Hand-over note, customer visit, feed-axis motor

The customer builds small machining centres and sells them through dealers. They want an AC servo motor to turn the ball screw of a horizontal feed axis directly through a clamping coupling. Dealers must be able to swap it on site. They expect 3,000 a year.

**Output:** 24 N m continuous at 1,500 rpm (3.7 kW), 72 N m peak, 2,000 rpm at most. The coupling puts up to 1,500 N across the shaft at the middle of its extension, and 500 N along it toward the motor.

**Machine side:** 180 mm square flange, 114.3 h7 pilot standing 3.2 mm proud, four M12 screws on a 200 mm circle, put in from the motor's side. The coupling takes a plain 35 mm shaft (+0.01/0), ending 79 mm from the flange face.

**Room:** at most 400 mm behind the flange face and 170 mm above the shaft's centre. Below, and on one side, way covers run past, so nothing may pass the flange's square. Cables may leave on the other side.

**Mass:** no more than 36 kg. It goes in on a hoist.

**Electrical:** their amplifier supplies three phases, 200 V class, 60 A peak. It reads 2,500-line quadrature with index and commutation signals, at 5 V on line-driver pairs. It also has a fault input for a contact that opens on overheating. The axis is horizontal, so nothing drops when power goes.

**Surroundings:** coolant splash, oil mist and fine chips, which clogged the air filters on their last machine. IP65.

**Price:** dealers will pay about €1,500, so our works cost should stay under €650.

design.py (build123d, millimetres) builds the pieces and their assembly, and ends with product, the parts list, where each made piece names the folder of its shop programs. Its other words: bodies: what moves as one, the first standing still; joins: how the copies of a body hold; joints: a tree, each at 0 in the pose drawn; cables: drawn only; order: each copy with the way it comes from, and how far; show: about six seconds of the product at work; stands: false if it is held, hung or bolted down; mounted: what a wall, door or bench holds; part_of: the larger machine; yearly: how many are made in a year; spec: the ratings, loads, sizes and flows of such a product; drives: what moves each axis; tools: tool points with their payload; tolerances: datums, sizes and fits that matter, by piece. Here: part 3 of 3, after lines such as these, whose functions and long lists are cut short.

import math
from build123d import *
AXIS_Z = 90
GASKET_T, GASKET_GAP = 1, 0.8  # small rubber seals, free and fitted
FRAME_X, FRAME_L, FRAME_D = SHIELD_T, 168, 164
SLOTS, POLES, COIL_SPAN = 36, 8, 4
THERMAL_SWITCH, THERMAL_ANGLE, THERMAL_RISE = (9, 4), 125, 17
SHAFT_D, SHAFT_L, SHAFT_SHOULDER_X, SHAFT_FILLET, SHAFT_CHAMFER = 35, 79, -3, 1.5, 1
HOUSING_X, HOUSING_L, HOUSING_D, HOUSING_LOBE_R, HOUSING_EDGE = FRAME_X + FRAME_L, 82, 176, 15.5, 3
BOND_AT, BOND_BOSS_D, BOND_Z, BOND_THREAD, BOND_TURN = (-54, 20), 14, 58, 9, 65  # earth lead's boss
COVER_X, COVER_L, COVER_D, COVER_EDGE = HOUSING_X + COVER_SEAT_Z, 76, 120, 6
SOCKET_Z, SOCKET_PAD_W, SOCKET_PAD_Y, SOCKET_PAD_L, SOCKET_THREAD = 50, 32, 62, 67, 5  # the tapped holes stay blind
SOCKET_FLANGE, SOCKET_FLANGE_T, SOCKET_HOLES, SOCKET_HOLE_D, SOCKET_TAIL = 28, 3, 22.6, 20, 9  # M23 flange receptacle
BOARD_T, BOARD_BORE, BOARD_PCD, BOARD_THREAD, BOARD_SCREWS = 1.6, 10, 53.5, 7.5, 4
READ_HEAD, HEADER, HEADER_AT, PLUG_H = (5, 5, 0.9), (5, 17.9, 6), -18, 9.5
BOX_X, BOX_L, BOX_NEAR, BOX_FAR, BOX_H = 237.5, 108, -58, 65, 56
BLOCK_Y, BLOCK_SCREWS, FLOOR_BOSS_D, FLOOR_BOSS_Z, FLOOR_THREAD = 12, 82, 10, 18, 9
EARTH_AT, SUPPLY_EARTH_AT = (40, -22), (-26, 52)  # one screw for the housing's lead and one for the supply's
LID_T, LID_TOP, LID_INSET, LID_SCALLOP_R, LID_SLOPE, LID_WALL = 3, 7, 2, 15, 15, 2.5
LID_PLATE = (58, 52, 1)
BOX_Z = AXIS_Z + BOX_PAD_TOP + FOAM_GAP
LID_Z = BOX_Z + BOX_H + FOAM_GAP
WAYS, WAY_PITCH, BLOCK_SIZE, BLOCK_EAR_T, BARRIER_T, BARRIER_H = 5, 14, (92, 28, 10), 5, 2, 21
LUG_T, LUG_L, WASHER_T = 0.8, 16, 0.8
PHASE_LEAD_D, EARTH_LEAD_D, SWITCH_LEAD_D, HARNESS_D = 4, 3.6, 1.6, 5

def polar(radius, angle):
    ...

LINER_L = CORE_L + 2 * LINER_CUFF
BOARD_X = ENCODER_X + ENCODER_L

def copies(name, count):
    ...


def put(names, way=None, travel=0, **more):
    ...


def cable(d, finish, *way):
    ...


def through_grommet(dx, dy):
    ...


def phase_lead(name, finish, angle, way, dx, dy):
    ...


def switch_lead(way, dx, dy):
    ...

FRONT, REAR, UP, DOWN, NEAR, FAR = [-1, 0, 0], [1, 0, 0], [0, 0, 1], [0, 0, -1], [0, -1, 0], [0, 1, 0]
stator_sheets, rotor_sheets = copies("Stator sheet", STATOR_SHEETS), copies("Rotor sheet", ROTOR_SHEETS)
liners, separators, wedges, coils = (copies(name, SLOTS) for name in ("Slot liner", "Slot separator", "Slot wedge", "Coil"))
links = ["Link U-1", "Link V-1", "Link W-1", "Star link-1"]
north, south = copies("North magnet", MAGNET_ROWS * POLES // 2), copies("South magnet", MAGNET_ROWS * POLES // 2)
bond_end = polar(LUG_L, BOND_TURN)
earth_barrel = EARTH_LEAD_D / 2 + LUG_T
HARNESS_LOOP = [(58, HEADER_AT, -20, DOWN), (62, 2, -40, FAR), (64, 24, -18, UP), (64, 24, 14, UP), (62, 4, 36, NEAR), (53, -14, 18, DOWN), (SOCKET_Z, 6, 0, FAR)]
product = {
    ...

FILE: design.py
    # Power: three phases of 200 V class, 19.4 A rated and 60 A peak, from the amplifier in its cabinet, which has the fuses and the overload trip,
    #   through the gland to ways U, V, W of the terminal block; leads of 4 mm2 (red, white, black) go on to the phase links, and the star link
    #   closes the winding. The coils follow as U U -W V V -U W W -V, four times round; a phase has two parallel paths of six coils.
    # Earth: the supply's earth wire has a screw of its own in the box; from a second one a green and yellow lead of 4 mm2 bonds the rear housing.
    #   The earth seats, the stop pads with their seats, and the faces on which frame, shield, housing and cover meet are masked from the paint.
    # Thermal switch: 24 V 10 mA from the amplifier's fault input, on ways T1 and T2, with two blue leads of 0.5 mm2.
    # Encoder: 5 V 0.35 A from the amplifier, through the signal socket and a screened harness to the board's plug; A, B, Z, U, V, W return as RS-422 pairs.
    # There is no brake and no fan. The stop button acts in the amplifier, whose safe torque-off input cuts the three phases.
    "cables": [
        phase_lead("U", "#b8281e rubber", 108, 2, -4.2, -3),
        phase_lead("V", "white rubber", 112, 3, 0, -5.3),
        phase_lead("W", "black rubber", 116, 4, 4.2, -3),
        switch_lead(0, -5, 2.5),
        switch_lead(1, -2.5, 4.5),
        cable(EARTH_LEAD_D, "#9ab52a rubber",
              ((HOUSING_X + BOND_Z - earth_barrel, BOND_AT[0] + bond_end[0], AXIS_Z + BOND_AT[1] + bond_end[1]), (0, *polar(1, BOND_TURN))),
              *through_grommet(3.4, 3.2), ((BOX_X + EARTH_AT[0] - LUG_L, EARTH_AT[1], BOX_Z + FLOOR_BOSS_Z + earth_barrel), REAR)),
        # the harness lies in a loop, so that the cover comes off far enough to reach the plug
        cable(HARNESS_D, "black rubber", ((BOARD_X + BOARD_T + PLUG_H, HEADER_AT, AXIS_Z), REAR),
              *[((COVER_X + x, y, AXIS_Z + z), way) for x, y, z, way in HARNESS_LOOP], ((COVER_X + SOCKET_Z, SOCKET_PAD_Y + GASKET_GAP - SOCKET_TAIL, AXIS_Z), FAR)),
    ],
    "order": [
        {"group": "stator", "steps": [
            put(stator_sheets[0]), *[put(sheet, REAR, 10) for sheet in stator_sheets[1:]],
            put(liners, REAR, LINER_L + 5),
            put(separators, REAR, LINER_L + 5),  # each is laid between the two layers while the coils go in
            *[put(turns, in_place="wound") for turns in coils],  # fed through the slots' mouths wire by wire, and their heads pressed to shape
            put(wedges, REAR, LINER_L + 30),
            put(copies("Phase paper", 2), in_place="threaded"),  # tucked in between the layers of each head
            *[put(link, in_place="tied") for link in links],
            put("Thermal switch-1", path=[[0, *polar(-3, THERMAL_ANGLE)], [30, 0, 0]])]},
        {"group": "rotor", "steps": [
            put("Shaft-1"), put("Balance plate-1", REAR, 260), *[put(sheet, REAR, 255) for sheet in rotor_sheets], put("Balance plate-2", REAR, 115),
            *[put(magnet, [0, *polar(1, (2 * (k % (POLES // 2)) + odd) * 360 / POLES)], 15) for odd, row in enumerate((north, south)) for k, magnet in enumerate(row)],
            put("Rotor band-1", in_place="wound"),
            put("Retainer-1", FRONT, 120), put(["Front bearing inner-1", "Front bearing outer-1"], FRONT, 110), put("Circlip-1", FRONT, 95),
            put(["Rear bearing inner-1", "Rear bearing outer-1"], REAR, 55),
            put("Front shield-1", FRONT, 120), put(copies("Sealing washer", 4), FRONT, 15), put(copies("Retainer screw", 4), FRONT, 45), put("Frame O-ring-1", REAR, 275)]},
        {"group": "rear end", "steps": [
            put("Rear housing-1"), put("Bearing sleeve-1", FRONT, 85), put("Wave spring-1", FRONT, 85),
            put("Bond lug-1", FRONT, 70), put("Bond washer-1", FRONT, 70), put("Bond screw-1", FRONT, 75), put("Frame O-ring-2", FRONT, 15)]},
        {"group": "board", "steps": [put("Encoder board-1"), put("Read head-1", FRONT, 10), put("Board header-1", REAR, 10), put(copies("Line driver", 2), REAR, 10)]},
        {"group": "encoder", "steps": [
            put("Encoder body-1"), put(["Encoder bearing inner-1", "Encoder bearing outer-1"], REAR, 25), put("Encoder spacer-1", REAR, 20),
            put(["Encoder bearing inner-2", "Encoder bearing outer-2"], REAR, 20), put("Encoder hub-1", REAR, 30), put("Code disc-1", REAR, 10),
            put("@board", REAR, 15), put(copies("Board screw", BOARD_SCREWS), REAR, 20), put("Encoder mount-1", FRONT, 10), put(copies("Mount screw", 4), FRONT, 15)]},
        {"group": "cover", "steps": [put("Encoder cover-1"), put("Socket gasket-1", FAR, 15), put("Signal socket-1", FAR, 25), put(copies("Socket screw", 4), FAR, 30)]},
        {"group": "box", "steps": [put("Terminal box-1"), put("Grommet-1", UP, 65), put("Gland seal-1", FAR, 10), put("Cable gland-1", FAR, 20)]},
        put("Frame-1"), put("@stator", REAR, 180), put("Stator key-1", REAR, FRAME_L), put("Dowel-1", FRONT, 15), put("Dowel-2", REAR, 15),
        put("@rotor", FRONT, 285), put(copies("Flange screw", 4), FRONT, 50),
        put("@rear end", REAR, 115), put(copies("Housing screw", 4), REAR, 110),
        put("Shaft seal-1", FRONT, 90),
        put("Neck gasket-1", UP, 15), put("@box", UP, 25), put(copies("Box screw", 4), UP, 70),
        put(["Terminal block-1", *copies("Terminal bar", WAYS)], UP, 50), put(copies("Block screw", 2), UP, 50),
        put([*copies("Phase lug", 3), *copies("Switch lug", 2), "Earth lug-1"], UP, 45), put(copies("Earth washer", 2), UP, 45),
        put([*copies("Terminal screw", 2 * WAYS), *copies("Earth screw", 2)], UP, 50),
        put("@encoder", REAR, 25), put("Centre screw-1", REAR, 35), put(copies("Wing washer", 2), REAR, 30), put(copies("Wing screw", 2), REAR, 35),
        put("Board plug-1", REAR, 15), put("Cover O-ring-1", REAR, 45), put("@cover", REAR, 50), put(copies("Cover screw", 4), REAR, 90),
        put("Lid gasket-1", UP, 10), put("Lid-1", UP, 15), put(copies("Lid screw", 4), UP, 25), put(copies("Eyebolt", 2), UP, 20),
    ],
    "show": [{"move": {"shaft": 90}, "seconds": 0.7}, {"move": {"shaft": 180}, "seconds": 0.7}, {"move": {"shaft": 270}, "seconds": 0.7},
             {"move": {"shaft": 990}, "seconds": 2, "steady": True}, {"move": {"shaft": 0}, "seconds": 2}],
    "stands": False,
    "mounted": ["Front shield-1"],
    "part_of": "machine tool feed axis",
    "spec": {
        "grams": 32000,
        "size": [None, None, LID_Z + LID_TOP + LID_PLATE[2]],
        "mates": [["Front shield-1", "PCD 200"]],
        "volts": 200, "watts": 3700, "ip": 65,
        "loads": [{"on": "Shaft-1", "newtons": 1500, "way": [0, 0, -1], "at": [-SHAFT_L / 2, 0, AXIS_Z]},
                  {"on": "Shaft-1", "newtons": 500, "way": REAR, "at": [-SHAFT_L, 0, AXIS_Z]},
                  {"joint": "shaft", "newton_metres": 72}],
    },
}
